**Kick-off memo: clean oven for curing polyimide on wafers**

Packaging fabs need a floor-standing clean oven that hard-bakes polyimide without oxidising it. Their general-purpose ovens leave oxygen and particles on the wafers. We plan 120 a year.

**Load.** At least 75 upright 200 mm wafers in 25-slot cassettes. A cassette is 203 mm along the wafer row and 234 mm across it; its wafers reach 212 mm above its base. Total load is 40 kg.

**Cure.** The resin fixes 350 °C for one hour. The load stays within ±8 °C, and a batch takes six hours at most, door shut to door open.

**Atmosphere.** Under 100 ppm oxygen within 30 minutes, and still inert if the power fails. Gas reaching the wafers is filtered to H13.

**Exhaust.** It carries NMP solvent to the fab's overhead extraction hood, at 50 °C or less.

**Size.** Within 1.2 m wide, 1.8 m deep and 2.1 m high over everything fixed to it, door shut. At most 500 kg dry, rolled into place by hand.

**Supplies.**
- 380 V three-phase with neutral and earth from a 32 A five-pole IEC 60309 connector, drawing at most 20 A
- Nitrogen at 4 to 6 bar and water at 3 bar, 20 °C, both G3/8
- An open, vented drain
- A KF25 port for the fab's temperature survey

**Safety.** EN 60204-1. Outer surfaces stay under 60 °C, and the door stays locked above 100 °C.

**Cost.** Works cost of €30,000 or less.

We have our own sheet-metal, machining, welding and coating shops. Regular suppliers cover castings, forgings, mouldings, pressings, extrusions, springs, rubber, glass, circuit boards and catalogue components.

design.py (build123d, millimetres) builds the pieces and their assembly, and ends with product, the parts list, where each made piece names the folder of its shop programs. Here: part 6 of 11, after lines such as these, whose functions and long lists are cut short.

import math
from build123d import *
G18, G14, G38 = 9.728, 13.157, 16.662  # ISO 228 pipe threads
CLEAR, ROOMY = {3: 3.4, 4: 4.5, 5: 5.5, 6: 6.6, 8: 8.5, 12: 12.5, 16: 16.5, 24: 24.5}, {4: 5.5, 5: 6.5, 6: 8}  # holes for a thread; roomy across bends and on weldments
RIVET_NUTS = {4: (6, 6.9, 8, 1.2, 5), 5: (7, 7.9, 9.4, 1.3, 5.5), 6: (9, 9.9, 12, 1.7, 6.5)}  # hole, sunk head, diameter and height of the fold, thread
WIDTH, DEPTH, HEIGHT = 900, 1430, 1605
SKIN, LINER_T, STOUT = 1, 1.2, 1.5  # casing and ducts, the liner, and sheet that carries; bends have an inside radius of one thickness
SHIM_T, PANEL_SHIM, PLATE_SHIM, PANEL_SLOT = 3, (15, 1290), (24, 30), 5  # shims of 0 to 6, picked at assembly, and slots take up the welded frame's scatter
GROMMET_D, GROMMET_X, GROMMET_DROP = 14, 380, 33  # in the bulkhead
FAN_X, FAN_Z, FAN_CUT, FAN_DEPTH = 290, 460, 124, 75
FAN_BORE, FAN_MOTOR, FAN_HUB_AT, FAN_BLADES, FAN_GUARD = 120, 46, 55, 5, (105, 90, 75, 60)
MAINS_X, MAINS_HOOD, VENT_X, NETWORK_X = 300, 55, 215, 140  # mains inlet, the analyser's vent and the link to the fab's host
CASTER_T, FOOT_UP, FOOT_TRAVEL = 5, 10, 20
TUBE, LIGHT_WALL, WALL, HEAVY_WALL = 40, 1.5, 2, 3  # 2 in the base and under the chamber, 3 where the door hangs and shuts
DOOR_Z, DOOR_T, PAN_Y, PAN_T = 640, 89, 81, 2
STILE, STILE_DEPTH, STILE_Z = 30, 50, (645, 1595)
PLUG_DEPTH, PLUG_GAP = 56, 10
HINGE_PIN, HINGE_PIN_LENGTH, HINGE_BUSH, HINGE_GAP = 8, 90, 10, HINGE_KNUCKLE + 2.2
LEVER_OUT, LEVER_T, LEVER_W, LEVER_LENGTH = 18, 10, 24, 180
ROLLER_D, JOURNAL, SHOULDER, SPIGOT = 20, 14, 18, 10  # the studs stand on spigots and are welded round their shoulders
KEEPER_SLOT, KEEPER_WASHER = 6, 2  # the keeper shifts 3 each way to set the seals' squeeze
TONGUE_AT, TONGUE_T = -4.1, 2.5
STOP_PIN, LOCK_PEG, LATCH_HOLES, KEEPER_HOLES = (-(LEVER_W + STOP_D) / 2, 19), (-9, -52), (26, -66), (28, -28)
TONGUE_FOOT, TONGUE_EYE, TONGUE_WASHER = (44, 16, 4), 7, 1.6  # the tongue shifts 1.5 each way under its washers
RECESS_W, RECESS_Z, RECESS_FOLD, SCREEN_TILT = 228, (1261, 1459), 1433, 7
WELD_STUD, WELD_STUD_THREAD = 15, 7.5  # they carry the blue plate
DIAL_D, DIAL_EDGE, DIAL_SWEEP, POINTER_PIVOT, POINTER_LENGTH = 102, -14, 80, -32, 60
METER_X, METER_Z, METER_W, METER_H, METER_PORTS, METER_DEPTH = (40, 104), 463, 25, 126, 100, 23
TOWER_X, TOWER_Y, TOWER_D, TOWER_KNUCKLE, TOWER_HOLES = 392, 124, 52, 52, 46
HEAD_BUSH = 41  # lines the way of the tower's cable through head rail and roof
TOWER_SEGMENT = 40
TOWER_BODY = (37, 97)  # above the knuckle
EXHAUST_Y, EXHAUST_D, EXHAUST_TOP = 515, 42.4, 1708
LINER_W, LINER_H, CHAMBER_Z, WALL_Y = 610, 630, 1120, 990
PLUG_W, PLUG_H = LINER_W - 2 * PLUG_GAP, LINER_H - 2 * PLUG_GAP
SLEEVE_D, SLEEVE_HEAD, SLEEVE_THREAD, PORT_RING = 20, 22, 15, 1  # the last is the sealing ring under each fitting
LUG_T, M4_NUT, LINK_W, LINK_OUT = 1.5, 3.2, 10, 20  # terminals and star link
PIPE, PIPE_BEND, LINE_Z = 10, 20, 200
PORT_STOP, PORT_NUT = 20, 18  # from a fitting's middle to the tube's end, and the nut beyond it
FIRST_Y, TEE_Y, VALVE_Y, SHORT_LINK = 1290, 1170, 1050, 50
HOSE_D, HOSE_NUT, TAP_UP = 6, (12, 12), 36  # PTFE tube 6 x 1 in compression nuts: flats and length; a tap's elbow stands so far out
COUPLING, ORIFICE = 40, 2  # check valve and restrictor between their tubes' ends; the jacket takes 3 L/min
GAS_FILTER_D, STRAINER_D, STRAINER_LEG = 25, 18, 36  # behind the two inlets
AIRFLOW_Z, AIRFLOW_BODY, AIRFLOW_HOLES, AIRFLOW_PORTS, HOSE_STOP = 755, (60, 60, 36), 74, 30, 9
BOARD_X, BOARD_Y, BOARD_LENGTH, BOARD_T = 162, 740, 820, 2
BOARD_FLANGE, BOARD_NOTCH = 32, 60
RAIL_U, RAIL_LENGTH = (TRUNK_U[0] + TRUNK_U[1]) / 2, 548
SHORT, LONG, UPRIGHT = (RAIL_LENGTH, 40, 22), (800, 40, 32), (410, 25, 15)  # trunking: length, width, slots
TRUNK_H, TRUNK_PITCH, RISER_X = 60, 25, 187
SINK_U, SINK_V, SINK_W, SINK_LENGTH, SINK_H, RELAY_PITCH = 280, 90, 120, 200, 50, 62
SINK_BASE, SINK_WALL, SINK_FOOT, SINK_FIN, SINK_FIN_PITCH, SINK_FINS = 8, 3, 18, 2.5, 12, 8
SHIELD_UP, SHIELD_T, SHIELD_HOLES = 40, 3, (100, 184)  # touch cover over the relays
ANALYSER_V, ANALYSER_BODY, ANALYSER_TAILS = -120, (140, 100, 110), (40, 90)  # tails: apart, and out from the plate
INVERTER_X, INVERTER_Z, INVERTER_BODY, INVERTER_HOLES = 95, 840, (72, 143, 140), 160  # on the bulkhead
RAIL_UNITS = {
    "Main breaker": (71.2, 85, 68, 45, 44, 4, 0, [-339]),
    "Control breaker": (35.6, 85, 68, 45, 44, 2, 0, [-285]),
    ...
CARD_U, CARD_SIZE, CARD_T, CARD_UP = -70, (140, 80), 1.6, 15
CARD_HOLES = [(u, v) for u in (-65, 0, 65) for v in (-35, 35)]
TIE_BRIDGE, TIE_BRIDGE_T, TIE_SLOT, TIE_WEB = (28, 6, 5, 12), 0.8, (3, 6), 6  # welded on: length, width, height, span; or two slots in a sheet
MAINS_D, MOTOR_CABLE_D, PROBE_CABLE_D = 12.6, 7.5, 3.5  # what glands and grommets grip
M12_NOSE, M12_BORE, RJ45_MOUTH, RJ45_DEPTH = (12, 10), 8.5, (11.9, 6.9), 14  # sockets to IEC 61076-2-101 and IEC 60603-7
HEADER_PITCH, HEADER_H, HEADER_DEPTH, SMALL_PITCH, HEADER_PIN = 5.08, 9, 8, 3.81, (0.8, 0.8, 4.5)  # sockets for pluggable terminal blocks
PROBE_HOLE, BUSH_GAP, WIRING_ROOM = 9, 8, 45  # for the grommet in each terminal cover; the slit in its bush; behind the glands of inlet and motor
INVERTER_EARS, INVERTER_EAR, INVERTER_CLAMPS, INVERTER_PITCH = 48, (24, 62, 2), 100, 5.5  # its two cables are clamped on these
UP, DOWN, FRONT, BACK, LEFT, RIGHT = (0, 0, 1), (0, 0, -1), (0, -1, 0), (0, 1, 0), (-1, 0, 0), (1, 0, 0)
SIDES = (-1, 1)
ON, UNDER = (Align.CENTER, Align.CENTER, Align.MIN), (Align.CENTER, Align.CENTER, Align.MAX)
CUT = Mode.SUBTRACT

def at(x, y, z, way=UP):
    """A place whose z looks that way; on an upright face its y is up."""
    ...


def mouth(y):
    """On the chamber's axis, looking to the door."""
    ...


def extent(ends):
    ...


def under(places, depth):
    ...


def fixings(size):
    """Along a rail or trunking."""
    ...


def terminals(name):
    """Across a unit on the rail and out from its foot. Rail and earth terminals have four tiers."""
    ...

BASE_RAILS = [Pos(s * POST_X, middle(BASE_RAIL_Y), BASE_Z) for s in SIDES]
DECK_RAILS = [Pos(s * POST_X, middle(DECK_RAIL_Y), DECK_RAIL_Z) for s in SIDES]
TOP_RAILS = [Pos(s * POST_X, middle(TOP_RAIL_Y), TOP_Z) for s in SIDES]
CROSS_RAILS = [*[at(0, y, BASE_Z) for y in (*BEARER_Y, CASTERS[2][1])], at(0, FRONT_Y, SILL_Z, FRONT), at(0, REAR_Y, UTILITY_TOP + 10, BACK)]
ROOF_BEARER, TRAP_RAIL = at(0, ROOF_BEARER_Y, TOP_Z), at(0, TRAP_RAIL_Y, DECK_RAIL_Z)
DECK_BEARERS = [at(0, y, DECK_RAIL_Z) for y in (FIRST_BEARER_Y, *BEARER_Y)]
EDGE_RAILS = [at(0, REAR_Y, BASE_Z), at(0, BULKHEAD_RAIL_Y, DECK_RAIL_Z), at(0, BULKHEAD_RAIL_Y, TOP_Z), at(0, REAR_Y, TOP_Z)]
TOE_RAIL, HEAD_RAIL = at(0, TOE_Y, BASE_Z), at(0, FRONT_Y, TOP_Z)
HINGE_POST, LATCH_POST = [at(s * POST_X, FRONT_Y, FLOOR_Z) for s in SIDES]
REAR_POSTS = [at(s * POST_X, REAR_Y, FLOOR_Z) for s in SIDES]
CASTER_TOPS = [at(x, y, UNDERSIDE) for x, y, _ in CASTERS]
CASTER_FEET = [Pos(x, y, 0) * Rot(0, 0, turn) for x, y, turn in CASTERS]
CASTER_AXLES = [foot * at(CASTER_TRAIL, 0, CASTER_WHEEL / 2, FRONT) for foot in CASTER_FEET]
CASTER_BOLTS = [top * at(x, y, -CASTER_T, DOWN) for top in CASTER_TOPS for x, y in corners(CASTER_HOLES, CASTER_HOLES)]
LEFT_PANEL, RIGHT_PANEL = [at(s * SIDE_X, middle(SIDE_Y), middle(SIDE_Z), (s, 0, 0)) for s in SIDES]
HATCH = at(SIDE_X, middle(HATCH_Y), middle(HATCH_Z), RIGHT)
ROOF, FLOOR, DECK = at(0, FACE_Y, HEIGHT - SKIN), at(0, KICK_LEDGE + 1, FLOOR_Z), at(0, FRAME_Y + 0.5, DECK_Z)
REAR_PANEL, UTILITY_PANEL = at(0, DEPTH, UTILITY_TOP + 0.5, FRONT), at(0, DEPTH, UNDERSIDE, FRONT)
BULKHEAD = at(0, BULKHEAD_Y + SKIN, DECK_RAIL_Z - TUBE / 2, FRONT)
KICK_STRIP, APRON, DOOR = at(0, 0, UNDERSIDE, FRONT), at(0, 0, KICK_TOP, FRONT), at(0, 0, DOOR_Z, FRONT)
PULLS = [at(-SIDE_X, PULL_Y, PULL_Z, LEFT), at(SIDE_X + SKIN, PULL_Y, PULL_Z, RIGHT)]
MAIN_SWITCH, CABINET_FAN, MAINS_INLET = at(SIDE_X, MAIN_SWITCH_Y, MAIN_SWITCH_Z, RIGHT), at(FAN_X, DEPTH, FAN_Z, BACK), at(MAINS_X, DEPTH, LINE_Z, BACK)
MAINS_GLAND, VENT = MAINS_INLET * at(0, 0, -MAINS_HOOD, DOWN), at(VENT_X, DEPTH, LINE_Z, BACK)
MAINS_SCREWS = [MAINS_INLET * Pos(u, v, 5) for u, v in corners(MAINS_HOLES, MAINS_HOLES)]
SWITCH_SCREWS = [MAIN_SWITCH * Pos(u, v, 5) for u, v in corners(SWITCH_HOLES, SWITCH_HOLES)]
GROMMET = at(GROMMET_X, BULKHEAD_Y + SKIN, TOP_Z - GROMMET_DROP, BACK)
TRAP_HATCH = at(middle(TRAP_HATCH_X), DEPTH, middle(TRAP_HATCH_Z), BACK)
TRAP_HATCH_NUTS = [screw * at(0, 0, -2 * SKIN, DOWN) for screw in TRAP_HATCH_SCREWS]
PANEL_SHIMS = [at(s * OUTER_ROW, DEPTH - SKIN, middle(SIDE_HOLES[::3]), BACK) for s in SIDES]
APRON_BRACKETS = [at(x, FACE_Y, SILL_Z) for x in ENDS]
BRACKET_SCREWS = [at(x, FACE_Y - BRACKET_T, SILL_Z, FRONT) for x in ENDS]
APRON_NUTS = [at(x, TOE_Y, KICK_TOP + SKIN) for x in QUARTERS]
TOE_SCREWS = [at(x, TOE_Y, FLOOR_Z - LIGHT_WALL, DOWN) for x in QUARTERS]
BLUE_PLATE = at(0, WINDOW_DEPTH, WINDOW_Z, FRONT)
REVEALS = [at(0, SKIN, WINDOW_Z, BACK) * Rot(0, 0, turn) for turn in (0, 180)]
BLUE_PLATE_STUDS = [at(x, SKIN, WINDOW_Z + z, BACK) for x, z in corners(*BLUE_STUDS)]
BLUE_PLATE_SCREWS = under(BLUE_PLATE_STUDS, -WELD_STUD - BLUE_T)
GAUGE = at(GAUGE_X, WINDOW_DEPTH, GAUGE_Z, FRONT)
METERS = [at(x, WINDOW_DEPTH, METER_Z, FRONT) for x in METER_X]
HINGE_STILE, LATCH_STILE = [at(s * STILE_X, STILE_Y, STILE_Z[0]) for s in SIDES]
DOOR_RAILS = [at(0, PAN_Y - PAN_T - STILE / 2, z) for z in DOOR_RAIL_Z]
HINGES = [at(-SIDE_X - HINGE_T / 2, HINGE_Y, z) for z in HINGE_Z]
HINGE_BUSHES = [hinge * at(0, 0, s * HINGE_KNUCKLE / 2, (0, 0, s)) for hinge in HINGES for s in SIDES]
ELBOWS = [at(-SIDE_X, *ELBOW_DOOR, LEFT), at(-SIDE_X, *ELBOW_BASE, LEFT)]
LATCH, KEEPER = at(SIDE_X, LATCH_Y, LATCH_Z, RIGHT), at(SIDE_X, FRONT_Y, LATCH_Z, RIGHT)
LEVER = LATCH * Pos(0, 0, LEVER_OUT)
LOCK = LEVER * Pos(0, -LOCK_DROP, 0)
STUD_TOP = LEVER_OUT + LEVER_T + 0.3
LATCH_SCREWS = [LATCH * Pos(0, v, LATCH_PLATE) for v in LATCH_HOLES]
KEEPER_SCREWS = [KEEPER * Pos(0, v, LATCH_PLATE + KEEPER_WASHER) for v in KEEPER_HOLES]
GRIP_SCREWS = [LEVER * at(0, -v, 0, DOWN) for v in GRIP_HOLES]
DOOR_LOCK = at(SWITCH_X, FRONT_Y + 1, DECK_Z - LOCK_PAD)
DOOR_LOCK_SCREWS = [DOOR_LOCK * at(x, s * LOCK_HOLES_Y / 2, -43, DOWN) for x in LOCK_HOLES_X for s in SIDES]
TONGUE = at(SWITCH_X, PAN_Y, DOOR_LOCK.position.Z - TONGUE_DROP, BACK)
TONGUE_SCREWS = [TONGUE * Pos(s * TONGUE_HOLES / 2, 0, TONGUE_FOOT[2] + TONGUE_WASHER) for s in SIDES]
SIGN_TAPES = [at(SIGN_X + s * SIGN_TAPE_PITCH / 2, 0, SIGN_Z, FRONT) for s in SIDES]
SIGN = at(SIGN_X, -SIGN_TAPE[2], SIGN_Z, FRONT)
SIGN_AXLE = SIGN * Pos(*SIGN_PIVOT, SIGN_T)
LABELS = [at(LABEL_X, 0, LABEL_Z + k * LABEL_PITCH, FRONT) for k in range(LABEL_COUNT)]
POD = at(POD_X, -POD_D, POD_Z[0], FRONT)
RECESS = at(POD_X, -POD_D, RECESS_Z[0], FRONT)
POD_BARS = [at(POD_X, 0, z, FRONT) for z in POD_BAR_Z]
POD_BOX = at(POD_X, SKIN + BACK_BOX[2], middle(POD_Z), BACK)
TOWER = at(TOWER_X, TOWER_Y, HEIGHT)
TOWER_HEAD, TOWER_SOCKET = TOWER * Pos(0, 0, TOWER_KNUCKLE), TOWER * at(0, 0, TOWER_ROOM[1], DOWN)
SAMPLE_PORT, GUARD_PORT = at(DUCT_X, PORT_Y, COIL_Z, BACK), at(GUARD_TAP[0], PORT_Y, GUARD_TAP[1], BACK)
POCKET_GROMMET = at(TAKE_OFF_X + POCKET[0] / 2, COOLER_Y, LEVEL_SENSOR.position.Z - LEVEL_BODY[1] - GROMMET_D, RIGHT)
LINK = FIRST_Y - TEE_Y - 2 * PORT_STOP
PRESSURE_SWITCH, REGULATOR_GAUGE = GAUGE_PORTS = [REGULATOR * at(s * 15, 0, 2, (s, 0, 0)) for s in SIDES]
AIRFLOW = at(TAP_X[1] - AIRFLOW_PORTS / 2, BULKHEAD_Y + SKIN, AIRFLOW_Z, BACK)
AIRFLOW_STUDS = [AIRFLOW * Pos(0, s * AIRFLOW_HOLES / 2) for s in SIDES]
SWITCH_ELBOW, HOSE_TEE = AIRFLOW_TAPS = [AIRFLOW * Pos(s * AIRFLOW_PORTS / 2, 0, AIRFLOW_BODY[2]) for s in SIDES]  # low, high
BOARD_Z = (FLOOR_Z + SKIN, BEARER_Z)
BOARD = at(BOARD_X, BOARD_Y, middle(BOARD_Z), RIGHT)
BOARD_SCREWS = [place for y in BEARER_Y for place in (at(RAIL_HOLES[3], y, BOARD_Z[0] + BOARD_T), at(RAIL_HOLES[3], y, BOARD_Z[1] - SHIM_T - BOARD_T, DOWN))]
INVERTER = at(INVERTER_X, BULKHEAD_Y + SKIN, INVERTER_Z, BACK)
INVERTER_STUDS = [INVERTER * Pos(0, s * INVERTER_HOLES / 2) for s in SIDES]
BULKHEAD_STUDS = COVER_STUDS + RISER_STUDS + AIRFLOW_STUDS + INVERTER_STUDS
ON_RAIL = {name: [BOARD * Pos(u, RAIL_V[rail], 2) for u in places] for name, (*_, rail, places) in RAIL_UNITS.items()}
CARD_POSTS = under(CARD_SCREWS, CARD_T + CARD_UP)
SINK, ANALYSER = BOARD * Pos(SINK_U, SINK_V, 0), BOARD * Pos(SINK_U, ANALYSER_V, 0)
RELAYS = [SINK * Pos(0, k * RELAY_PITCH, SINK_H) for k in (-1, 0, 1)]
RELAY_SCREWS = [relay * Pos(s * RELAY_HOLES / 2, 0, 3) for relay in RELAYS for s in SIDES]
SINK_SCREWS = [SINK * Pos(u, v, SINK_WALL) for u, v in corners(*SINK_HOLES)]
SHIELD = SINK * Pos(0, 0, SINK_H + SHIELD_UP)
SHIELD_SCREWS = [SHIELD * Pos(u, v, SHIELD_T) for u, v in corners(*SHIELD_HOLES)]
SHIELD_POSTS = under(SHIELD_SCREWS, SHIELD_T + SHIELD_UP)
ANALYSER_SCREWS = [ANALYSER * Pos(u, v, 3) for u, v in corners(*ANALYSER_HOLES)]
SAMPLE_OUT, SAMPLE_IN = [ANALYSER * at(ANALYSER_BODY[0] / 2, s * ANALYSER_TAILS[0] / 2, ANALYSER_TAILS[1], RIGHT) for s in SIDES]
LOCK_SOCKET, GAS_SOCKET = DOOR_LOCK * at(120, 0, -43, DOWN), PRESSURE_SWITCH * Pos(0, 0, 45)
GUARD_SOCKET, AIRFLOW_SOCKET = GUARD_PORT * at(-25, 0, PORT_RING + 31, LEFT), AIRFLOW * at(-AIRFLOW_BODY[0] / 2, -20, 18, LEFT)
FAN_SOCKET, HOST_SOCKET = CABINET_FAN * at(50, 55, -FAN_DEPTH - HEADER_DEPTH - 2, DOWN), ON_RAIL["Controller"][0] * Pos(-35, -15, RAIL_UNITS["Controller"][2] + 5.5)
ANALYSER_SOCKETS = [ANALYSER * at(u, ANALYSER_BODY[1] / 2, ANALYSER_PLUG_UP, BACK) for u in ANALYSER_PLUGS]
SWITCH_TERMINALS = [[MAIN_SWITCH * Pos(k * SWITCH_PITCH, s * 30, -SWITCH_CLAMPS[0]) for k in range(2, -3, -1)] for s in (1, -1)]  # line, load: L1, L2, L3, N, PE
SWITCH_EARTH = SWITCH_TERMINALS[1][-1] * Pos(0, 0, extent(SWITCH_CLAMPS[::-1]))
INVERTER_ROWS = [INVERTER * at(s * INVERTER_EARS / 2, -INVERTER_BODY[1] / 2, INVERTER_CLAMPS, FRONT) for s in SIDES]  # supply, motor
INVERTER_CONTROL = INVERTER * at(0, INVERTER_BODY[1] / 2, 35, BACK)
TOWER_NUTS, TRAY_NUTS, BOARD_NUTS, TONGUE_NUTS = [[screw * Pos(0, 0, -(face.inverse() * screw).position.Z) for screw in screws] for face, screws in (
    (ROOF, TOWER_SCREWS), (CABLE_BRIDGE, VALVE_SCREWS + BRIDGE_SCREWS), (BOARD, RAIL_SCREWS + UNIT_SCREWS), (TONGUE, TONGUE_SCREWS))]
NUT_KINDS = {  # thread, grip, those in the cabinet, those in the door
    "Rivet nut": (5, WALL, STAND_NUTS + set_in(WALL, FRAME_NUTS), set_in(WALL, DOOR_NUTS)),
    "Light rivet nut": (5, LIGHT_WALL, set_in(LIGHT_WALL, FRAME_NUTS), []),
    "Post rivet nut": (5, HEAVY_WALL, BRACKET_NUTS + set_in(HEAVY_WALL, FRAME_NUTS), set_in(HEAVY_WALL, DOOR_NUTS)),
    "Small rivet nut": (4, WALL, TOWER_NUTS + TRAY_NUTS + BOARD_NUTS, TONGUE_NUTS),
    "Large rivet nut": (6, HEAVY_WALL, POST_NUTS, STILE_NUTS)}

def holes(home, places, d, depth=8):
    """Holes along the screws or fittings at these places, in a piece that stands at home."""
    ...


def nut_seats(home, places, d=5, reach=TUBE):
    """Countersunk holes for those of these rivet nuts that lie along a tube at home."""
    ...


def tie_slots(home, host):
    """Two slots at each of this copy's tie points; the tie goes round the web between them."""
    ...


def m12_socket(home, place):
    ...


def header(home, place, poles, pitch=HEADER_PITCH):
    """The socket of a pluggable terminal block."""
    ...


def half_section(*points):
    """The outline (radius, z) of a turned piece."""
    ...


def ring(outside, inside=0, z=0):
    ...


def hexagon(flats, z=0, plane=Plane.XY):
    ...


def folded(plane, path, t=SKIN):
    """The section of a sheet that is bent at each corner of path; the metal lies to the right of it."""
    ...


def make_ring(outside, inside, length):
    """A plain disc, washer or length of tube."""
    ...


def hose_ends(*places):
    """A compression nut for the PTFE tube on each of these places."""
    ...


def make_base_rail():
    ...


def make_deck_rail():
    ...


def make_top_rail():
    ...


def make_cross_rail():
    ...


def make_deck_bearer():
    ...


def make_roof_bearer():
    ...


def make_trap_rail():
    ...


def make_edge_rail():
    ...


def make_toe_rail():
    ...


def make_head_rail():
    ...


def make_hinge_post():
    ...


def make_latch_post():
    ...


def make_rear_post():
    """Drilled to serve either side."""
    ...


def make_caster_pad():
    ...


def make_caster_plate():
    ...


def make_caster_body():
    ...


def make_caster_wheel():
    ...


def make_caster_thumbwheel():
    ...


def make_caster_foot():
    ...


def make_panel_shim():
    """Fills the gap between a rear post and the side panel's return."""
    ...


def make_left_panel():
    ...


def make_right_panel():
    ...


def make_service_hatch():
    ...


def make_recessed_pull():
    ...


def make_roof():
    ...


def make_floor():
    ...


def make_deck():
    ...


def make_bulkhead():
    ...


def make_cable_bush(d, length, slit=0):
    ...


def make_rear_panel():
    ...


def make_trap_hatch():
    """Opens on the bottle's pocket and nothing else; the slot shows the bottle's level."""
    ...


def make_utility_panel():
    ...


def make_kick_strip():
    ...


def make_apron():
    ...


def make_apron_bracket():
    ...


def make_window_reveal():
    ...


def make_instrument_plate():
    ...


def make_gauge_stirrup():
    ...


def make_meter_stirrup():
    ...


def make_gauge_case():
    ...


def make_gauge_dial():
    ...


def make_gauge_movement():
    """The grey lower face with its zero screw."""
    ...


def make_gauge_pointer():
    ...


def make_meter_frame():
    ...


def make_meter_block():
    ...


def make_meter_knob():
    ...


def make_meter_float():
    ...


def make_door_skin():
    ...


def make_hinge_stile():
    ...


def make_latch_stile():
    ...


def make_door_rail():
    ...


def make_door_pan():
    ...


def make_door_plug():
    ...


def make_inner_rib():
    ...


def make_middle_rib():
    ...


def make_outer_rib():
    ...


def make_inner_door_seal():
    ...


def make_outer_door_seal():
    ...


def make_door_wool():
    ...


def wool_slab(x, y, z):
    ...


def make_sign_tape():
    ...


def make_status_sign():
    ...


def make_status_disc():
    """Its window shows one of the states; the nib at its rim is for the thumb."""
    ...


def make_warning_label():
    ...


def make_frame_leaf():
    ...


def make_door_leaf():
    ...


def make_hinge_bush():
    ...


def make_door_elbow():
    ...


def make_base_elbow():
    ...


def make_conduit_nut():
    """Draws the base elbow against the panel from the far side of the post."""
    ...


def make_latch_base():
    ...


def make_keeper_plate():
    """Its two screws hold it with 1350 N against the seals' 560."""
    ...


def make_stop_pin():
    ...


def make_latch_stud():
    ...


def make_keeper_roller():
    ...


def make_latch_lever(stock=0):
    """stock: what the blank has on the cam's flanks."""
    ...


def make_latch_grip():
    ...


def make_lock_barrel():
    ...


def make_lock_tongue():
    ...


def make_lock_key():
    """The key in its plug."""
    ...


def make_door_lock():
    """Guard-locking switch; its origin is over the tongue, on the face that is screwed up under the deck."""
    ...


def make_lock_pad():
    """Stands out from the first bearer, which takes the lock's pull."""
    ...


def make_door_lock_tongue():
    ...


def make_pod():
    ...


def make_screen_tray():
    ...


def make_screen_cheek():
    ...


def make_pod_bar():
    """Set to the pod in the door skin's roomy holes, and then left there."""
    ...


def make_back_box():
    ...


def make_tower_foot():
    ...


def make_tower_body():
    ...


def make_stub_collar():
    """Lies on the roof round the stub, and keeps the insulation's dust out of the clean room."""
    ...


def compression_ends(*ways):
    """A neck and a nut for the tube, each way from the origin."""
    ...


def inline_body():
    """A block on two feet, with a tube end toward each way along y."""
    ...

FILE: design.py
def make_pressure_switch():
    with BuildPart() as switch:
        Cylinder(G18 / 2, 8, align=UNDER)
        extrude(hexagon(19), 12)
        Cylinder(9, 45, align=ON)
        m12_socket(PRESSURE_SWITCH, GAS_SOCKET)
    return switch.part


def make_regulator_gauge():
    with BuildPart() as gauge:
        revolve(half_section((0, -8), (G18 / 2, -8), (G18 / 2, 14), (13.5, 14), (13.5, 28), (12, 28), (12, 26), (0, 26)), Axis.Z)
        extrude(hexagon(12), 10)
        with Locations((0, 4, 26)):
            Box(1, 12, 1, align=ON)  # hand
    return gauge.part


def make_gas_filter():
    end, r = PORT_NUT + 3, GAS_FILTER_D / 2
    outside, inside = [(PIPE / 2, 0), (PIPE / 2, end), (r, end + 4)], [(PIPE / 2 - 1, 0), (PIPE / 2 - 1, end + 2), (r - 1.5, end + 6)]
    with BuildPart() as housing:
        revolve(half_section(*outside, *[(x, LINK - z) for x, z in outside[::-1] + inside], *inside[::-1]), Axis.Z)
    return housing.part


def make_water_strainer():
    """Keeps scale from the restrictor and the valve's seat; its leg leans downstream."""
    leg = Plane((0, 0, LINK / 2 + 8), z_dir=(-1, 0, -1))
    with BuildPart() as strainer:
        extrude(ring(PIPE), LINK)
        extrude(ring(STRAINER_D, z=PORT_NUT + 3), LINK - 2 * PORT_NUT - 6)
        with Locations(leg):
            Cylinder(STRAINER_D / 2 - 1.5, STRAINER_LEG, align=ON)
        extrude(hexagon(17, STRAINER_LEG, leg), 6)  # the screen comes out with this cap
        Hole(PIPE / 2 - 1)
    return strainer.part


def make_flow_switch():
    with BuildPart() as switch:
        add(inline_body())
        with Locations((0, 0, 15)):
            Box(24, 30, 30, align=ON)
        Cylinder(4, 2 * PORT_STOP, rotation=(90, 0, 0), mode=CUT)
    return switch.part


def make_tee():
    with BuildPart() as tee:
        Box(18, 18, 18)
        compression_ends(FRONT, BACK, UP)
        Cylinder(4, 2 * PORT_STOP, rotation=(90, 0, 0), mode=CUT)
        Cylinder(3.9, PORT_STOP, align=ON, mode=CUT)
    return tee.part


def make_cross():
    with BuildPart() as cross:
        add(make_tee())
        compression_ends(DOWN)
        Cylinder(4, 2 * PORT_STOP, rotation=(90, 0, 0), mode=CUT)
        Cylinder(3.9, PORT_STOP, align=UNDER, mode=CUT)
    return cross.part


def make_union():
    with BuildPart() as union:
        Cylinder(8, 10)
        for s in SIDES:
            extrude(hexagon(19, s * 5), s * PORT_NUT)
            extrude(ring(PIPE, z=s * 5), s * PORT_NUT, mode=CUT)
        Hole(4)
    return union.part


def tube_coupling(seat):
    """A hexagon body with a nut at each end, and a seat of that bore in its middle."""
    with BuildPart() as body:
        Cylinder(8, COUPLING, align=ON)
        extrude(hexagon(19, 5), COUPLING - 10)
        for end in (Plane(at(0, 0, 0, DOWN)), Plane.XY.offset(COUPLING)):
            extrude(hexagon(19, 0, end), PORT_NUT)
            with Locations(end):
                Cylinder(PIPE / 2, PORT_NUT, align=ON, mode=CUT)
                Cylinder(4, COUPLING / 2 - 1, align=UNDER, mode=CUT)
        Hole(seat / 2)
    return body.part


def make_flow_restrictor():
    return tube_coupling(ORIFICE)


def make_check_valve():
    """Keeps the return's water out of the jacket when a leak has shut the supply."""
    return tube_coupling(7)


def make_gas_flow_switch():
    with BuildPart() as switch:
        add(tube_coupling(7))
        with Locations((0, 18, COUPLING / 2)):
            Box(16, 20, 26)  # reed contact
    return switch.part


def make_chamber_switch():
    """Cuts the heat, and has the purge shut, before the relief poppet lifts."""
    with BuildPart() as switch:
        revolve(half_section((0, -10), (G14 / 2, -10), (G14 / 2, 20), (25, 20), (25, 42), (22, 45), (0, 45)), Axis.Z)
        extrude(hexagon(19), 10)
        m12_socket(GUARD_PORT * Pos(0, 0, PORT_RING), GUARD_SOCKET)
    return switch.part


def make_airflow_switch():
    with BuildPart() as switch:
        Box(*AIRFLOW_BODY, align=ON)
        fillet(switch.edges().filter_by(Axis.Z), 6)
        with BuildSketch():
            SlotCenterToCenter(AIRFLOW_HOLES, 14, rotation=90)
        extrude(amount=3)
        m12_socket(AIRFLOW, AIRFLOW_SOCKET)
        holes(AIRFLOW, AIRFLOW_STUDS, 4.8)
        holes(AIRFLOW, AIRFLOW_TAPS, G18, 9)  # G1/8
    return switch.part


def swivel_fitting(thread, depth, flats, up, *ways):
    """A stem on a pipe thread, with a hose end each way at its top."""
    with BuildPart() as fitting:
        Cylinder(thread / 2, depth, align=UNDER)
        extrude(hexagon(flats), 6)
        Cylinder(5, up + 5, align=ON)
        ends = [at(0, 0, up, way) for way in ways]
        with Locations(*ends):
            Cylinder(4, HOSE_STOP, align=ON)
            Cylinder(2, HOSE_STOP, align=ON, mode=CUT)
        hose_ends(*under(ends, -HOSE_STOP))
        extrude(ring(3, z=up + 2.5), -up - 2.5 - depth, mode=CUT)
    return fitting.part


def make_connector():
    with BuildPart() as connector:
        Cylinder(G14 / 2, 12, align=UNDER)
        extrude(hexagon(19), 5)
        Cylinder(8, 7, align=ON)
        extrude(hexagon(19, 7), PORT_NUT)
        Hole(PIPE / 2)
    return connector.part


def make_inlet_fitting():
    stop = FIRST_Y + PORT_STOP + LINK - DEPTH
    with BuildPart() as fitting:
        extrude(hexagon(30), 14)
        Cylinder(12, 16, align=UNDER)  # M24 x 1.5
        Cylinder(8, -stop, align=UNDER)
        extrude(hexagon(19, stop), -PORT_NUT)
        extrude(ring(PIPE, z=stop), -PORT_NUT, mode=CUT)
        extrude(ring(G38, z=14), -13, mode=CUT)  # G3/8
        Hole(4)
    return fitting.part


def make_hose_nipple():
    with BuildPart() as nipple:
        Cylinder(G14 / 2, 10, align=UNDER)
        extrude(hexagon(17), 6)
        hose_ends(at(0, 0, 6))
        Hole(2)
    return nipple.part


def make_vent_fitting():
    with BuildPart() as fitting:
        extrude(hexagon(17), 6)
        Cylinder(6, 12, align=UNDER)  # M12
        hose_ends(at(0, 0, 6))
        extrude(ring(10, HOSE_D, -12), -HOSE_NUT[1])  # push-in collet
        Hole(2)
    return fitting.part


def make_probe():
    with BuildPart() as probe:
        revolve(half_section((0, -320), (3, -320), (3, -12), (G14 / 2, -12), (G14 / 2, 0), (4, 0), (4, 45), (0, 45)), Axis.Z)
        extrude(hexagon(17), 14)
    return probe.part


# ---------------------------------------------------------------- electrics


def make_electrical_plate():
    half = extent(BOARD_Z) / 2
    with BuildPart() as plate:
        extrude(folded(Plane.YZ, [(half - SHIM_T, BOARD_FLANGE), (half - SHIM_T, -BOARD_T), (-half, -BOARD_T), (-half, BOARD_FLANGE)], BOARD_T), BOARD_LENGTH / 2, both=True)
        with Locations((BOARD_LENGTH / 2, half - SHIM_T)):
            Box(2 * BOARD_NOTCH, 20, 3 * BOARD_FLANGE, mode=CUT)  # cables rise to the bulkhead here
        holes(BOARD, BOARD_SCREWS, ROOMY[5])
        nut_seats(BOARD, BOARD_NUTS, 4, BOARD_LENGTH)
        holes(BOARD, CARD_POSTS, CLEAR[3])
        tie_slots(BOARD, "Electrical plate-1")
    return plate.part

def make_plate_shim():
    """Slides in over the electrical plate's flange once that stands on the floor."""
    with BuildPart() as shim:
        with BuildSketch():
            RectangleRounded(*PLATE_SHIM, 2)
            Circle(ROOMY[5] / 2, mode=CUT)
        extrude(amount=SHIM_T)
    return shim.part


def make_din_rail():
    """Top-hat rail 35 x 7.5, EN 60715."""
    half = [(13.5, 0), (13.5, 6.5), (17.5, 6.5), (17.5, 7.5), (12.5, 7.5), (12.5, 1)]
    with BuildPart() as rail:
        with BuildSketch(Plane.YZ):
            Polygon(*half, *[(-y, z) for y, z in half[::-1]], align=None)
        extrude(amount=RAIL_LENGTH / 2, both=True)
        with Locations(*fixings(SHORT)):
            Hole(2.6)
    return rail.part


def trunk_section(wide, *steps):
    """steps: one half of it, each inward from the side and up from the base."""
    half = [(wide / 2 - inward, z) for inward, z in steps]
    with BuildSketch(Plane.YZ) as section:
        Polygon(*half, *[(-y, z) for y, z in half[::-1]], align=None)
    return section.sketch


def make_trunking(size, joins=(), opening=0):
    """Its fingers are cut back to that opening where other trunking joins it."""
    (length, wide, slots), neck, bead, top = size, TRUNK_H - 7, TRUNK_H - 4.5, TRUNK_H - 1.5
    with BuildPart() as duct:
        extrude(trunk_section(wide, (0, 0), (0, neck), (1.8, neck), (1.8, bead), (1.2, bead), (1.2, top), (3, top), (3, neck - 1.5), (1.5, neck - 1.5), (1.5, 2)), length / 2, both=True)
        with Locations((0, 0, 6)), GridLocations(TRUNK_PITCH, 1, slots, 1):
            Box(12, wide, TRUNK_H, align=ON, mode=CUT)
        for x in joins:
            with Locations((x, 0, 6)):
                Box(opening, wide, TRUNK_H, align=ON, mode=CUT)
        with Locations(*fixings(size)):
            Hole(2.6)
    return duct.part


def make_trunking_lid(size):
    (length, wide, _), edge, bead, top = size, TRUNK_H - 6.5, TRUNK_H - 4.5, TRUNK_H - 1.5
    with BuildPart() as lid:
        extrude(trunk_section(wide, (1.2, top), (1.2, bead), (1.7, bead), (1.1, edge), (0, edge), (0, TRUNK_H)), length / 2, both=True)
    return lid.part


def make_tie_bridge():
    """The bundle lies along y, and the tie passes under it."""
    length, wide, high, span = TIE_BRIDGE
    half = [(span / 2, high), (span / 2, TIE_BRIDGE_T), (length / 2, TIE_BRIDGE_T)]
    with BuildPart() as bridge:
        extrude(folded(Plane.YZ, [*[(-y, z) for y, z in half[::-1]], *half], TIE_BRIDGE_T), wide / 2, both=True)
    return bridge.part


def make_probe_grommet():
    r, bore = PROBE_HOLE / 2, PROBE_CABLE_D / 2
    with BuildPart() as grommet:
        revolve(half_section((bore, 2), (r + 2, 2), (r + 2, 0), (r, 0), (r, -SKIN), (r + 1, -SKIN), (r - 0.5, -SKIN - 2.5), (bore, -SKIN - 2.5)), Axis.Z)
    return grommet.part


def make_rail_unit(name):
    wide, high, deep, nose, shoulder = RAIL_UNITS[name][:5]
    with BuildPart() as unit:
        Box(wide, high, shoulder + 5.5, align=ON)
        Box(wide, nose, deep + 5.5, align=ON)
        with BuildSketch(Plane.YZ):
            lip = [(18, 0), (17, 4.5), (17.5, 4.5), (17.5, 5.5)]  # snaps behind the rail's flange
            Polygon(*lip, *[(-y, z) for y, z in lip[::-1]], align=None)
            with Locations((-20, 8)):
                Rectangle(1.5, 16)
        extrude(amount=wide, both=True, mode=CUT)
        if terminals(name):
            with Locations(*[(u, s * high / 2, z) for u, z in terminals(name) for s in SIDES]):
                Box(max(0.55 * wide / len(terminals(name)), 3.4), 4 if high < 50 else 16, 8, mode=CUT)
            with Locations(*[(u, s * (high / 2 - 3.5), shoulder + 5.5) for u in sorted({u for u, _ in terminals(name)}) for s in SIDES]):
                Hole(1.8 if wide < 8 * len(terminals(name)) else 2.5, 1.5)  # clamping screws
        if name == "Controller":
            with Locations(ON_RAIL[name][0].inverse() * HOST_SOCKET):
                Box(*RJ45_MOUTH, 2 * RJ45_DEPTH, mode=CUT)
        if "breaker" in name:
            with Locations((0, 6, deep + 5.5)):
                Box(wide - 8, 8, 9, align=ON)
    return unit.part


def make_heat_sink():
    with BuildPart() as sink:
        with BuildSketch(Plane.XZ):
            with Locations((0, SINK_H - SINK_BASE / 2)):
                Rectangle(SINK_W, SINK_BASE)
            with Locations((0, SINK_H / 2)), GridLocations(SINK_W - SINK_WALL, 1, 2, 1):
                Rectangle(SINK_WALL, SINK_H)
            with Locations((0, SINK_WALL / 2)), GridLocations(SINK_W + SINK_FOOT - 2 * SINK_WALL, 1, 2, 1):
                Rectangle(SINK_FOOT, SINK_WALL)
            with Locations((0, SINK_H / 2 + 2)), GridLocations(SINK_FIN_PITCH, 1, SINK_FINS, 1):
                Rectangle(SINK_FIN, SINK_H - 4)
        extrude(amount=SINK_LENGTH / 2, both=True)
        holes(SINK, SINK_SCREWS, CLEAR[4], 4)
        holes(SINK, RELAY_SCREWS + SHIELD_POSTS, 4, 12)  # M4
    return sink.part


def make_solid_state_relay():
    with BuildPart() as relay:
        Box(60, 45, 23, align=ON)
        with Locations((0, 0, 3)), GridLocations(50, 1, 2, 1):
            Box(12, 10, 20, align=ON, mode=CUT)
        with Locations((0, 0, 23)), GridLocations(46, 25.4, 2, 2):
            Cylinder(4, 3, align=ON)  # terminals
        holes(RELAYS[0], RELAY_SCREWS[:2], CLEAR[4])
    return relay.part


def make_relay_shield():
    with BuildPart() as shield:
        with BuildSketch():
            RectangleRounded(SINK_W, SINK_LENGTH, 6)
        extrude(amount=SHIELD_T)
        holes(SHIELD, SHIELD_SCREWS, 4.8)
    return shield.part


def make_interface_board():
    with BuildPart() as card:
        with BuildSketch():
            Rectangle(*CARD_SIZE)
            with Locations(*CARD_HOLES):
                Circle(1.6, mode=CUT)
        extrude(amount=CARD_T)
    return card.part


def make_oxygen_analyser():
    with BuildPart() as analyser:
        Box(ANALYSER_BODY[0] + 30, ANALYSER_BODY[1], 3, align=ON)
        Box(*ANALYSER_BODY, align=ON)
        hose_ends(*[ANALYSER.inverse() * tail for tail in (SAMPLE_IN, SAMPLE_OUT)])
        for socket, poles in zip(ANALYSER_SOCKETS, (4, 3)):  # supply and alarm contact; 4 to 20 mA
            header(ANALYSER, socket, poles)
        holes(ANALYSER, ANALYSER_SCREWS, CLEAR[4])
    return analyser.part


def make_inverter():
    wide, high, deep = INVERTER_BODY
    with BuildPart() as inverter:
        Box(wide, INVERTER_HOLES + 14, 3, align=ON)
        Box(wide, high, deep, align=ON)
        with Locations((0, 0, 6)), GridLocations(10, 1, 6, 1):
            Box(6, high, 12, align=ON, mode=CUT)  # cooling air
        with Locations((0, high / 4, deep)):
            Box(50, 40, 2, mode=CUT)  # keypad
        with Locations((0, -high / 2, INVERTER_CLAMPS - MOTOR_CABLE_D / 2)), GridLocations(INVERTER_EARS, 1, 2, 1):
            Box(*INVERTER_EAR, align=(Align.CENTER, Align.MAX, Align.MAX))
        tie_slots(INVERTER, "Inverter-1")
        with Locations(*[INVERTER.inverse() * row for row in INVERTER_ROWS]), GridLocations(INVERTER_PITCH, 1, 4, 1):
            Box(4, 5, 16, mode=CUT)  # terminals
        header(INVERTER, INVERTER_CONTROL, 4, SMALL_PITCH)
        holes(INVERTER, INVERTER_STUDS, 4.8)
    return inverter.part


def make_main_switch():
    with BuildPart() as body:
        with Locations((0, 0, -SKIN)):
            Box(58, 60, 62, align=UNDER)
        with Locations(*[MAIN_SWITCH.inverse() * clamp for clamp in (*SWITCH_TERMINALS[0], *SWITCH_TERMINALS[1], SWITCH_EARTH)]):
            Box(7, 20, 8, mode=CUT)  # terminals
        holes(MAIN_SWITCH, SWITCH_SCREWS, 4, 16)
        Cylinder(5.05, 24, mode=CUT)
    return body.part


def make_main_switch_plate():
    with BuildPart() as plate:
        with BuildSketch():
            RectangleRounded(64, 64, 4)
            Circle(5.05, mode=CUT)
        extrude(amount=8)
        with Locations(*[MAIN_SWITCH.inverse() * screw * Pos(0, 0, 3) for screw in SWITCH_SCREWS]):
            CounterBoreHole(2.25, 4.2, 3)
    return plate.part


def make_main_switch_knob():
    with BuildPart() as knob:
        revolve(half_section((0, -10), (5, -10), (5, -1), (5.8, -1), (5.8, -0.1), (5, -0.1), (5, 8.1), (22, 8.1), (21, 14), (0, 14)), Axis.Z)
        with BuildSketch(Plane.XY.offset(14)):
            SlotOverall(41, 11, rotation=90)
        extrude(amount=18)
    return knob.part


def make_cabinet_fan():
    with BuildPart() as fan:
        Box(148.5, 148.5, 16, align=ON)
        chamfer(fan.edges().group_by(Axis.Z)[-1], 6)
        Box(FAN_CUT - 0.2, FAN_CUT - 0.2, FAN_DEPTH, align=UNDER)
        with BuildSketch(Plane.YZ):
            Polygon((-FAN_CUT / 2 - 0.5, -SKIN), (0.1 - FAN_CUT / 2, -6), (FAN_CUT / 2 - 0.1, -6), (FAN_CUT / 2 + 0.5, -SKIN), align=None)
        extrude(amount=10, both=True)  # barbs
        extrude(ring(FAN_BORE, FAN_MOTOR, -FAN_DEPTH), FAN_DEPTH + 8, mode=CUT)
        with Locations((0, 0, 16)), GridLocations(1, 12, 1, 8):
            Box(105, 6, 20, mode=CUT)  # louvres
        with BuildSketch(Plane.XY.offset(-FAN_DEPTH)):
            for hoop in FAN_GUARD:
                Circle(hoop / 2 + 1)
                Circle(hoop / 2 - 1, mode=CUT)
            for turn in (45, -45):
                Rectangle(FAN_CUT, 4, rotation=turn)
        extrude(amount=2)  # finger guard
        with Locations(CABINET_FAN.inverse() * FAN_SOCKET):
            Box(20, 13, HEADER_DEPTH + 4, align=UNDER)
        header(CABINET_FAN, FAN_SOCKET, 3)
    return fan.part


def make_fan_impeller():
    with BuildPart() as impeller:
        Cylinder(FAN_MOTOR / 2 + 3, 28)
        with PolarLocations(FAN_BORE / 3, FAN_BLADES):
            Box(FAN_BORE / 3, 34, 1.5, rotation=(35, 0, 0))
        Cylinder(FAN_BORE / 2 - 2, 28, mode=Mode.INTERSECT)
        Hole(FAN_MOTOR / 2 + 0.1)
    return impeller.part


def make_mains_inlet():
    """IEC 60309, 32 A, three phases, neutral and earth: shroud 63.4, pins 6 and 8 on 30.3."""
    with BuildPart() as inlet:
        with BuildSketch():
            RectangleRounded(75, 75, 6)
        extrude(amount=5)
        extrude(ring(63.4, 55.3), 56)
        extrude(ring(52), -MAINS_HOOD)
        holes(MAINS_INLET, [MAINS_GLAND], 20, 12)  # M20 x 1.5
        extrude(ring(44, z=12 - MAINS_HOOD), WIRING_ROOM - 12, mode=CUT)  # the hood covers the terminals
        with PolarLocations(15.15, 5, -90):
            Cylinder(3, 50, align=ON)
        with Locations((0, -15.15)):
            Cylinder(4, 53, align=ON)
        holes(MAINS_INLET, MAINS_SCREWS, CLEAR[4])
    return inlet.part


def make_network_socket():
    """An RJ45 jack to IEC 60603-7 at each end."""
    with BuildPart() as socket:
        revolve(half_section((0, -32), (10, -32), (10, -14), (11, -14), (11, 0), (14.5, 0), (14.5, 3), (13, 5), (0, 5)), Axis.Z)  # M22 x 1.5
        with Locations((0, 0, 5), (0, 0, -32)):
            Box(*RJ45_MOUTH, 2 * RJ45_DEPTH, mode=CUT)
            with Locations((0, -4.5)):
                Box(6.3, 3, 28, mode=CUT)
    return socket.part


def make_cable_gland(cable):
    with BuildPart() as gland:
        revolve(half_section((0, -9), (10, -9), (10, 0), (10.6, 0), (10.6, 23), (8, 27), (0, 27)), Axis.Z)
        for z in (0, 11):
            extrude(hexagon(25, z), 6.5)
        Hole(cable / 2)
    return gland.part


# ---------------------------------------------------------------- standard parts

CAP_HEADS = {5: (8.5, 4), 6: (10, 5), 8: (13, 6)}
BUTTON_HEADS = {3: (5.7, 1.65, 2), 4: (7.6, 2.2, 2.5), 5: (9.5, 2.75, 3), 6: (10.5, 3.3, 4)}


def make_cap_screw(d, length):
    head, key = CAP_HEADS[d]
    with BuildPart() as screw:
        Cylinder(head / 2, d, align=ON)
        Cylinder(d / 2, length, align=UNDER)
        extrude(hexagon(key, d), -0.55 * d, mode=CUT)
    return screw.part


def make_button_screw(d, length):
    head, high, key = BUTTON_HEADS[d]
    with BuildPart() as screw:
        revolve(half_section((0, -length), (d / 2, -length), (d / 2, 0), (head / 2, 0), (head / 2, 0.15 * high), (0.42 * head, 0.55 * high), (0.22 * head, high), (0, high)), Axis.Z)
        extrude(hexagon(key, high), -0.7 * high, mode=CUT)
    return screw.part


def make_countersunk_screw(d, length):
    with BuildPart() as screw:
        revolve(half_section((0, -length), (d / 2, -length), (d / 2, -0.62 * d), (1.12 * d, 0), (0, 0)), Axis.Z)
        extrude(hexagon(4), -0.44 * d, mode=CUT)
    return screw.part


def make_caster_bolt():
    with BuildPart() as bolt:
        extrude(hexagon(13), 5.3)
        Cylinder(4, 12, align=UNDER)
    return bolt.part


def make_nut(d, flats, high):
    with BuildPart() as nut:
        extrude(hexagon(flats), high)
        Hole(d / 2)
    return nut.part


def make_dowel(d, length):
    with BuildPart() as pin:
        Cylinder(d / 2, length, align=ON)
        chamfer(pin.edges().filter_by(GeomType.CIRCLE), 0.6)
    return pin.part


def make_rod(d, length):
    with BuildPart() as rod:
        Cylinder(d / 2, length, align=UNDER)
    return rod.part


def make_weld_stud():
    with BuildPart() as stud:
        Cylinder(4.5, 1, align=ON)
        Cylinder(4, WELD_STUD, align=ON)
        extrude(ring(5, z=WELD_STUD), -WELD_STUD_THREAD, mode=CUT)
    return stud.part


def make_clinch_stud():
    with BuildPart() as stud:
        Cylinder(2, 16, align=ON)
        chamfer(stud.edges().group_by(Axis.Z)[-1], 0.45)
    return stud.part


def make_clinch_nut():
    with BuildPart() as nut:
        revolve(half_section((3, -0.9), (4.35, -0.9), (4.35, 0), (5.5, 0), (5.5, 4), (3, 4)), Axis.Z)
    return nut.part


def make_rivet_nut(d, grip):
    """As set: its neck is folded behind the wall."""
    hole, head, bulge, fold, thread = RIVET_NUTS[d]
    neck = grip + fold
    with BuildPart() as nut:
        revolve(half_section((d / 2 + 0.3, 0), (d / 2 + 0.3, -neck), (d / 2, -neck), (d / 2, -neck - thread), (hole / 2, -neck - thread), (hole / 2, -neck),
                             (bulge / 2, -grip - fold / 2), (bulge / 2, -grip), (hole / 2, -grip), (hole / 2, (hole - head) / 2), (head / 2, 0)), Axis.Z)
    return nut.part


def make_hexagon_post(d, flats, length):
    with BuildPart() as post:
        extrude(hexagon(flats), length)
        Cylinder(d / 2, 2 * d, align=UNDER)
        extrude(ring(d, z=length), -2 * d, mode=CUT)
    return post.part


def make_o_ring(bore, cord):
    with BuildPart() as seal:
        Torus((bore + cord) / 2, cord / 2)
    return seal.part


def make_tray_stud():
    with BuildPart() as stud:
        Cylinder(3, 0.8, align=ON)
        Cylinder(2.5, 12, align=ON)
    return stud.part


if __name__ == "__main__":
    m4x8, m4x12, m5x10, m6x10 = make_button_screw(4, 8), make_button_screw(4, 12), make_button_screw(5, 10), make_button_screw(6, 10)
    m5x16, m6x16, m6x25, m6_sunk = make_button_screw(5, 16), make_cap_screw(6, 16), make_cap_screw(6, 25), make_countersunk_screw(6, 25)
    m4_nut, m6_nut, large_washer, m5_lock_washer = make_nut(4, 7, M4_NUT), make_nut(6, 10, 5.2), make_ring(18, 6.4, 1.6), make_ring(9.2, 5.1, 1.2)
    on_ring = Pos(0, 0, PORT_RING)

    def each(places, piece, shift=Location()):
        return [place * shift * piece for place in places]

    def rivet_nuts(name):
        d, grip, cabinet, door = NUT_KINDS[name]
        return each(cabinet + door, make_rivet_nut(d, grip))

    assembly = Compound(children=[
        *each(BASE_RAILS, make_base_rail()),  # Base rail
        *each(DECK_RAILS, make_deck_rail()),  # Deck rail
        *each(TOP_RAILS, make_top_rail()),  # Top rail
        *each(CROSS_RAILS, make_cross_rail()),  # Cross rail
        *each(DECK_BEARERS, make_deck_bearer()),  # Deck bearer
        ROOF_BEARER * make_roof_bearer(),  # Roof bearer-1
        TRAP_RAIL * make_trap_rail(),  # Trap rail-1
        *each(EDGE_RAILS, make_edge_rail()),  # Edge rail
        TOE_RAIL * make_toe_rail(),  # Toe rail-1
        HEAD_RAIL * make_head_rail(),  # Head rail-1
        HINGE_POST * make_hinge_post(),  # Hinge post-1
        LATCH_POST * make_latch_post(),  # Latch post-1
        *each(REAR_POSTS, make_rear_post()),  # Rear post
        *each(CASTER_TOPS, make_caster_pad()),  # Caster pad
        KICK_STRIP * make_kick_strip(),  # Kick strip-1
        *rivet_nuts("Rivet nut"),  # Rivet nut
        *rivet_nuts("Light rivet nut"),  # Light rivet nut
        *rivet_nuts("Post rivet nut"),  # Post rivet nut
        *rivet_nuts("Large rivet nut"),  # Large rivet nut
        *rivet_nuts("Small rivet nut"),  # Small rivet nut
        *each(CASTER_TOPS, make_caster_plate()),  # Caster plate
        *each(CASTER_FEET, make_caster_body()),  # Caster body
        *each(CASTER_FEET, make_caster_thumbwheel()),  # Caster thumbwheel
        *each(CASTER_FEET, make_caster_foot(), Pos(0, 0, FOOT_UP)),  # Caster foot
        *each(CASTER_AXLES, make_caster_wheel()),  # Caster wheel
        *each(CASTER_BOLTS, make_caster_bolt()),  # Caster bolt

        FLOOR * make_floor(),  # Floor-1
        DECK * make_deck(),  # Deck-1
        BULKHEAD * make_bulkhead(),  # Bulkhead-1
        *each([GROMMET, POCKET_GROMMET], make_cable_bush(GROMMET_D, 6)),  # Grommet
        *each(BULKHEAD_STUDS, make_clinch_stud(), Pos(0, 0, -SKIN)),  # Bulkhead stud
        LEFT_PANEL * make_left_panel(),  # Left panel-1
        RIGHT_PANEL * make_right_panel(),  # Right panel-1
        *each(PANEL_SHIMS, make_panel_shim()),  # Panel shim
        HATCH * make_service_hatch(),  # Service hatch-1
        *each(PULLS, make_recessed_pull()),  # Recessed pull
        ROOF * make_roof(),  # Roof-1
        at(0, EXHAUST_Y, HEIGHT) * make_stub_collar(),  # Stub collar-1
        REAR_PANEL * make_rear_panel(),  # Rear panel-1
        TRAP_HATCH * make_trap_hatch(),  # Trap hatch-1
        UTILITY_PANEL * make_utility_panel(),  # Utility panel-1
        TOWER * make_tower_foot(),  # Tower foot-1
        TOWER_HEAD * make_tower_body(),  # Tower body-1
        TOWER_HEAD * Pos(0, 0, TOWER_BODY[1]) * make_ring(TOWER_D, TOWER_D - 6, TOWER_SEGMENT),  # Green lens-1
        TOWER_HEAD * Pos(0, 0, TOWER_BODY[1] + TOWER_SEGMENT) * make_ring(TOWER_D, TOWER_D - 6, TOWER_SEGMENT),  # Amber lens-1
        TOWER_HEAD * Pos(0, 0, TOWER_BODY[1] + 2 * TOWER_SEGMENT) * make_ring(TOWER_D, TOWER_D - 6, TOWER_SEGMENT),  # Red lens-1
        TOWER_HEAD * Pos(0, 0, TOWER_BODY[1] + 3 * TOWER_SEGMENT) * make_ring(TOWER_D, 0, 8),  # Tower cap-1

        APRON * make_apron(),  # Apron-1
        *each(APRON_BRACKETS, make_apron_bracket()),  # Apron bracket
        *each(BRACKET_SCREWS, make_button_screw(5, 20)),  # Bracket screw
        *each(APRON_NUTS + TRAP_HATCH_NUTS, make_clinch_nut()),  # Clinch nut
        *each(TOE_SCREWS, make_cap_screw(6, 12)),  # Toe screw
        *each(REVEALS, make_window_reveal()),  # Window reveal
        *each(BLUE_PLATE_STUDS, make_weld_stud()),  # Plate stud
        BLUE_PLATE * make_instrument_plate(),  # Instrument plate-1
        *each(BLUE_PLATE_SCREWS, make_button_screw(5, 8)),  # Instrument screw
        GAUGE * make_gauge_case(),  # Gauge case-1
        GAUGE * make_gauge_dial(),  # Gauge dial-1
        GAUGE * make_gauge_movement(),  # Gauge movement-1
        GAUGE * make_gauge_pointer(),  # Gauge pointer-1
        GAUGE * Pos(0, 0, 12.2) * make_ring(DIAL_D, 0, 1.5),  # Gauge glass-1
        GAUGE * make_gauge_stirrup(),  # Gauge stirrup-1
        *each(METERS, make_meter_frame()),  # Flowmeter frame
        *each(METERS, make_meter_block()),  # Flowmeter block
        *each(METERS, make_meter_knob(), Pos(0, -METER_PORTS / 2, 0)),  # Flowmeter knob
        *each(METERS, make_ring(10, 0, 1), Pos(0, -METER_PORTS / 2, 37)),  # Knob cap
        *each(METERS, make_meter_float(), Pos(0, 13.7 - METER_PORTS / 2, -9)),  # Flowmeter float
        *each(METERS, make_meter_stirrup()),  # Meter stirrup

        DOOR * make_door_skin(),  # Door skin-1
        HINGE_STILE * make_hinge_stile(),  # Hinge stile-1
        LATCH_STILE * make_latch_stile(),  # Latch stile-1
        *each(DOOR_RAILS, make_door_rail()),  # Door rail
        DOOR * make_door_wool(),  # Door wool-1
        at(0, PAN_Y - PAN_T, CHAMBER_Z - PLUG_H / 2 + 2.5) * wool_slab(PLUG_W - 5, PLUG_DEPTH + PAN_T - SKIN, PLUG_H - 5),  # Plug wool-1
        mouth(PAN_Y) * make_door_pan(),  # Door pan-1
        at(0, PAN_Y + PLUG_DEPTH, CHAMBER_Z, BACK) * make_door_plug(),  # Door plug-1
        mouth(PAN_Y) * make_inner_rib(),  # Inner rib-1
        mouth(PAN_Y) * make_middle_rib(),  # Middle rib-1
        mouth(PAN_Y) * make_outer_rib(),  # Outer rib-1
        mouth(PAN_Y) * make_inner_door_seal(),  # Inner door seal-1
        mouth(PAN_Y) * make_outer_door_seal(),  # Outer door seal-1
        *each(HINGES, make_frame_leaf()),  # Frame leaf
        *each(HINGES, make_door_leaf()),  # Door leaf

        *each(HINGES, make_dowel(HINGE_PIN, HINGE_PIN_LENGTH), Pos(0, 0, -HINGE_PIN_LENGTH / 2)),  # Hinge pin
        *each(HINGE_BUSHES, make_hinge_bush()),  # Hinge bush
        ELBOWS[0] * make_door_elbow(),  # Door elbow-1
        ELBOWS[1] * make_base_elbow(),  # Base elbow-1
        ELBOWS[1] * at(0, 0, -SKIN - TUBE, DOWN) * make_conduit_nut(),  # Conduit nut-1
        ELBOWS[0] * at(0, 0, -SKIN - STILE, DOWN) * make_cable_bush(20, STILE),  # Stile bush-1
        TOWER * at(0, 0, -SKIN - TUBE, DOWN) * make_cable_bush(12, HEAD_BUSH),  # Head bush-1
        LATCH * make_latch_base(),  # Latch base-1
        KEEPER * make_keeper_plate(),  # Keeper plate-1
        *each(LATCH_SCREWS, m6_sunk),  # Latch screw
        *each(under(KEEPER_SCREWS, KEEPER_WASHER), make_ring(13.5, 6.5, KEEPER_WASHER)),  # Keeper lock washer
        *each([LATCH, KEEPER], make_latch_stud()),  # Latch stud
        *each([LATCH, KEEPER], large_washer, Pos(0, 0, STUD_TOP)),  # Stud washer
        LATCH * Pos(*STOP_PIN) * make_stop_pin(),  # Stop pin-1
        LATCH * Pos(*LOCK_PEG) * make_dowel(6, 16),  # Lock peg-1
        LEVER * make_latch_lever(),  # Latch lever-1
        LEVER * make_ring(JOURNAL + 2, JOURNAL, LEVER_T),  # Lever bush-1
        LEVER * make_latch_grip(),  # Latch grip-1
        *each(GRIP_SCREWS, make_button_screw(5, 25)),  # Grip screw
        LOCK * make_lock_barrel(),  # Lock barrel-1
        LOCK * at(0, 0, 0, DOWN) * make_nut(12, 16, 3.5),  # Lock nut-1
        LOCK * make_lock_key(),  # Lock key-1
        LOCK * make_lock_tongue(),  # Lock tongue-1
        LOCK * at(0, 0, TONGUE_AT - TONGUE_T, DOWN) * make_button_screw(4, 6),  # Lock screw-1
        KEEPER * Pos(0, 0, LEVER_OUT) * make_keeper_roller(),  # Keeper roller-1
        DOOR_LOCK * make_door_lock(),  # Door lock-1
        *each(DOOR_LOCK_SCREWS, make_cap_screw(5, 50)),  # Door lock screw
        DOOR_LOCK * make_lock_pad(),  # Lock pad-1
        TONGUE * make_door_lock_tongue(),  # Door lock tongue-1
        *each(under(TONGUE_SCREWS, TONGUE_WASHER), make_ring(12, 4.3, TONGUE_WASHER)),  # Tongue washer
        *each(SIGN_TAPES, make_sign_tape()),  # Sign tape
        SIGN * make_status_sign(),  # Status sign-1
        SIGN_AXLE * make_status_disc(),  # Status disc-1
        *each(LABELS, make_warning_label()),  # Warning label

        POD * make_pod(),  # Pod-1
        RECESS * make_screen_tray(),  # Screen tray-1
        *each([RECESS * Pos(s * (RECESS_W + SKIN) / 2, 0, 0) for s in SIDES], make_screen_cheek()),  # Screen cheek
        *each(POD_BARS, make_pod_bar()),  # Pod bar
        POD_BOX * make_back_box(),  # Back box-1
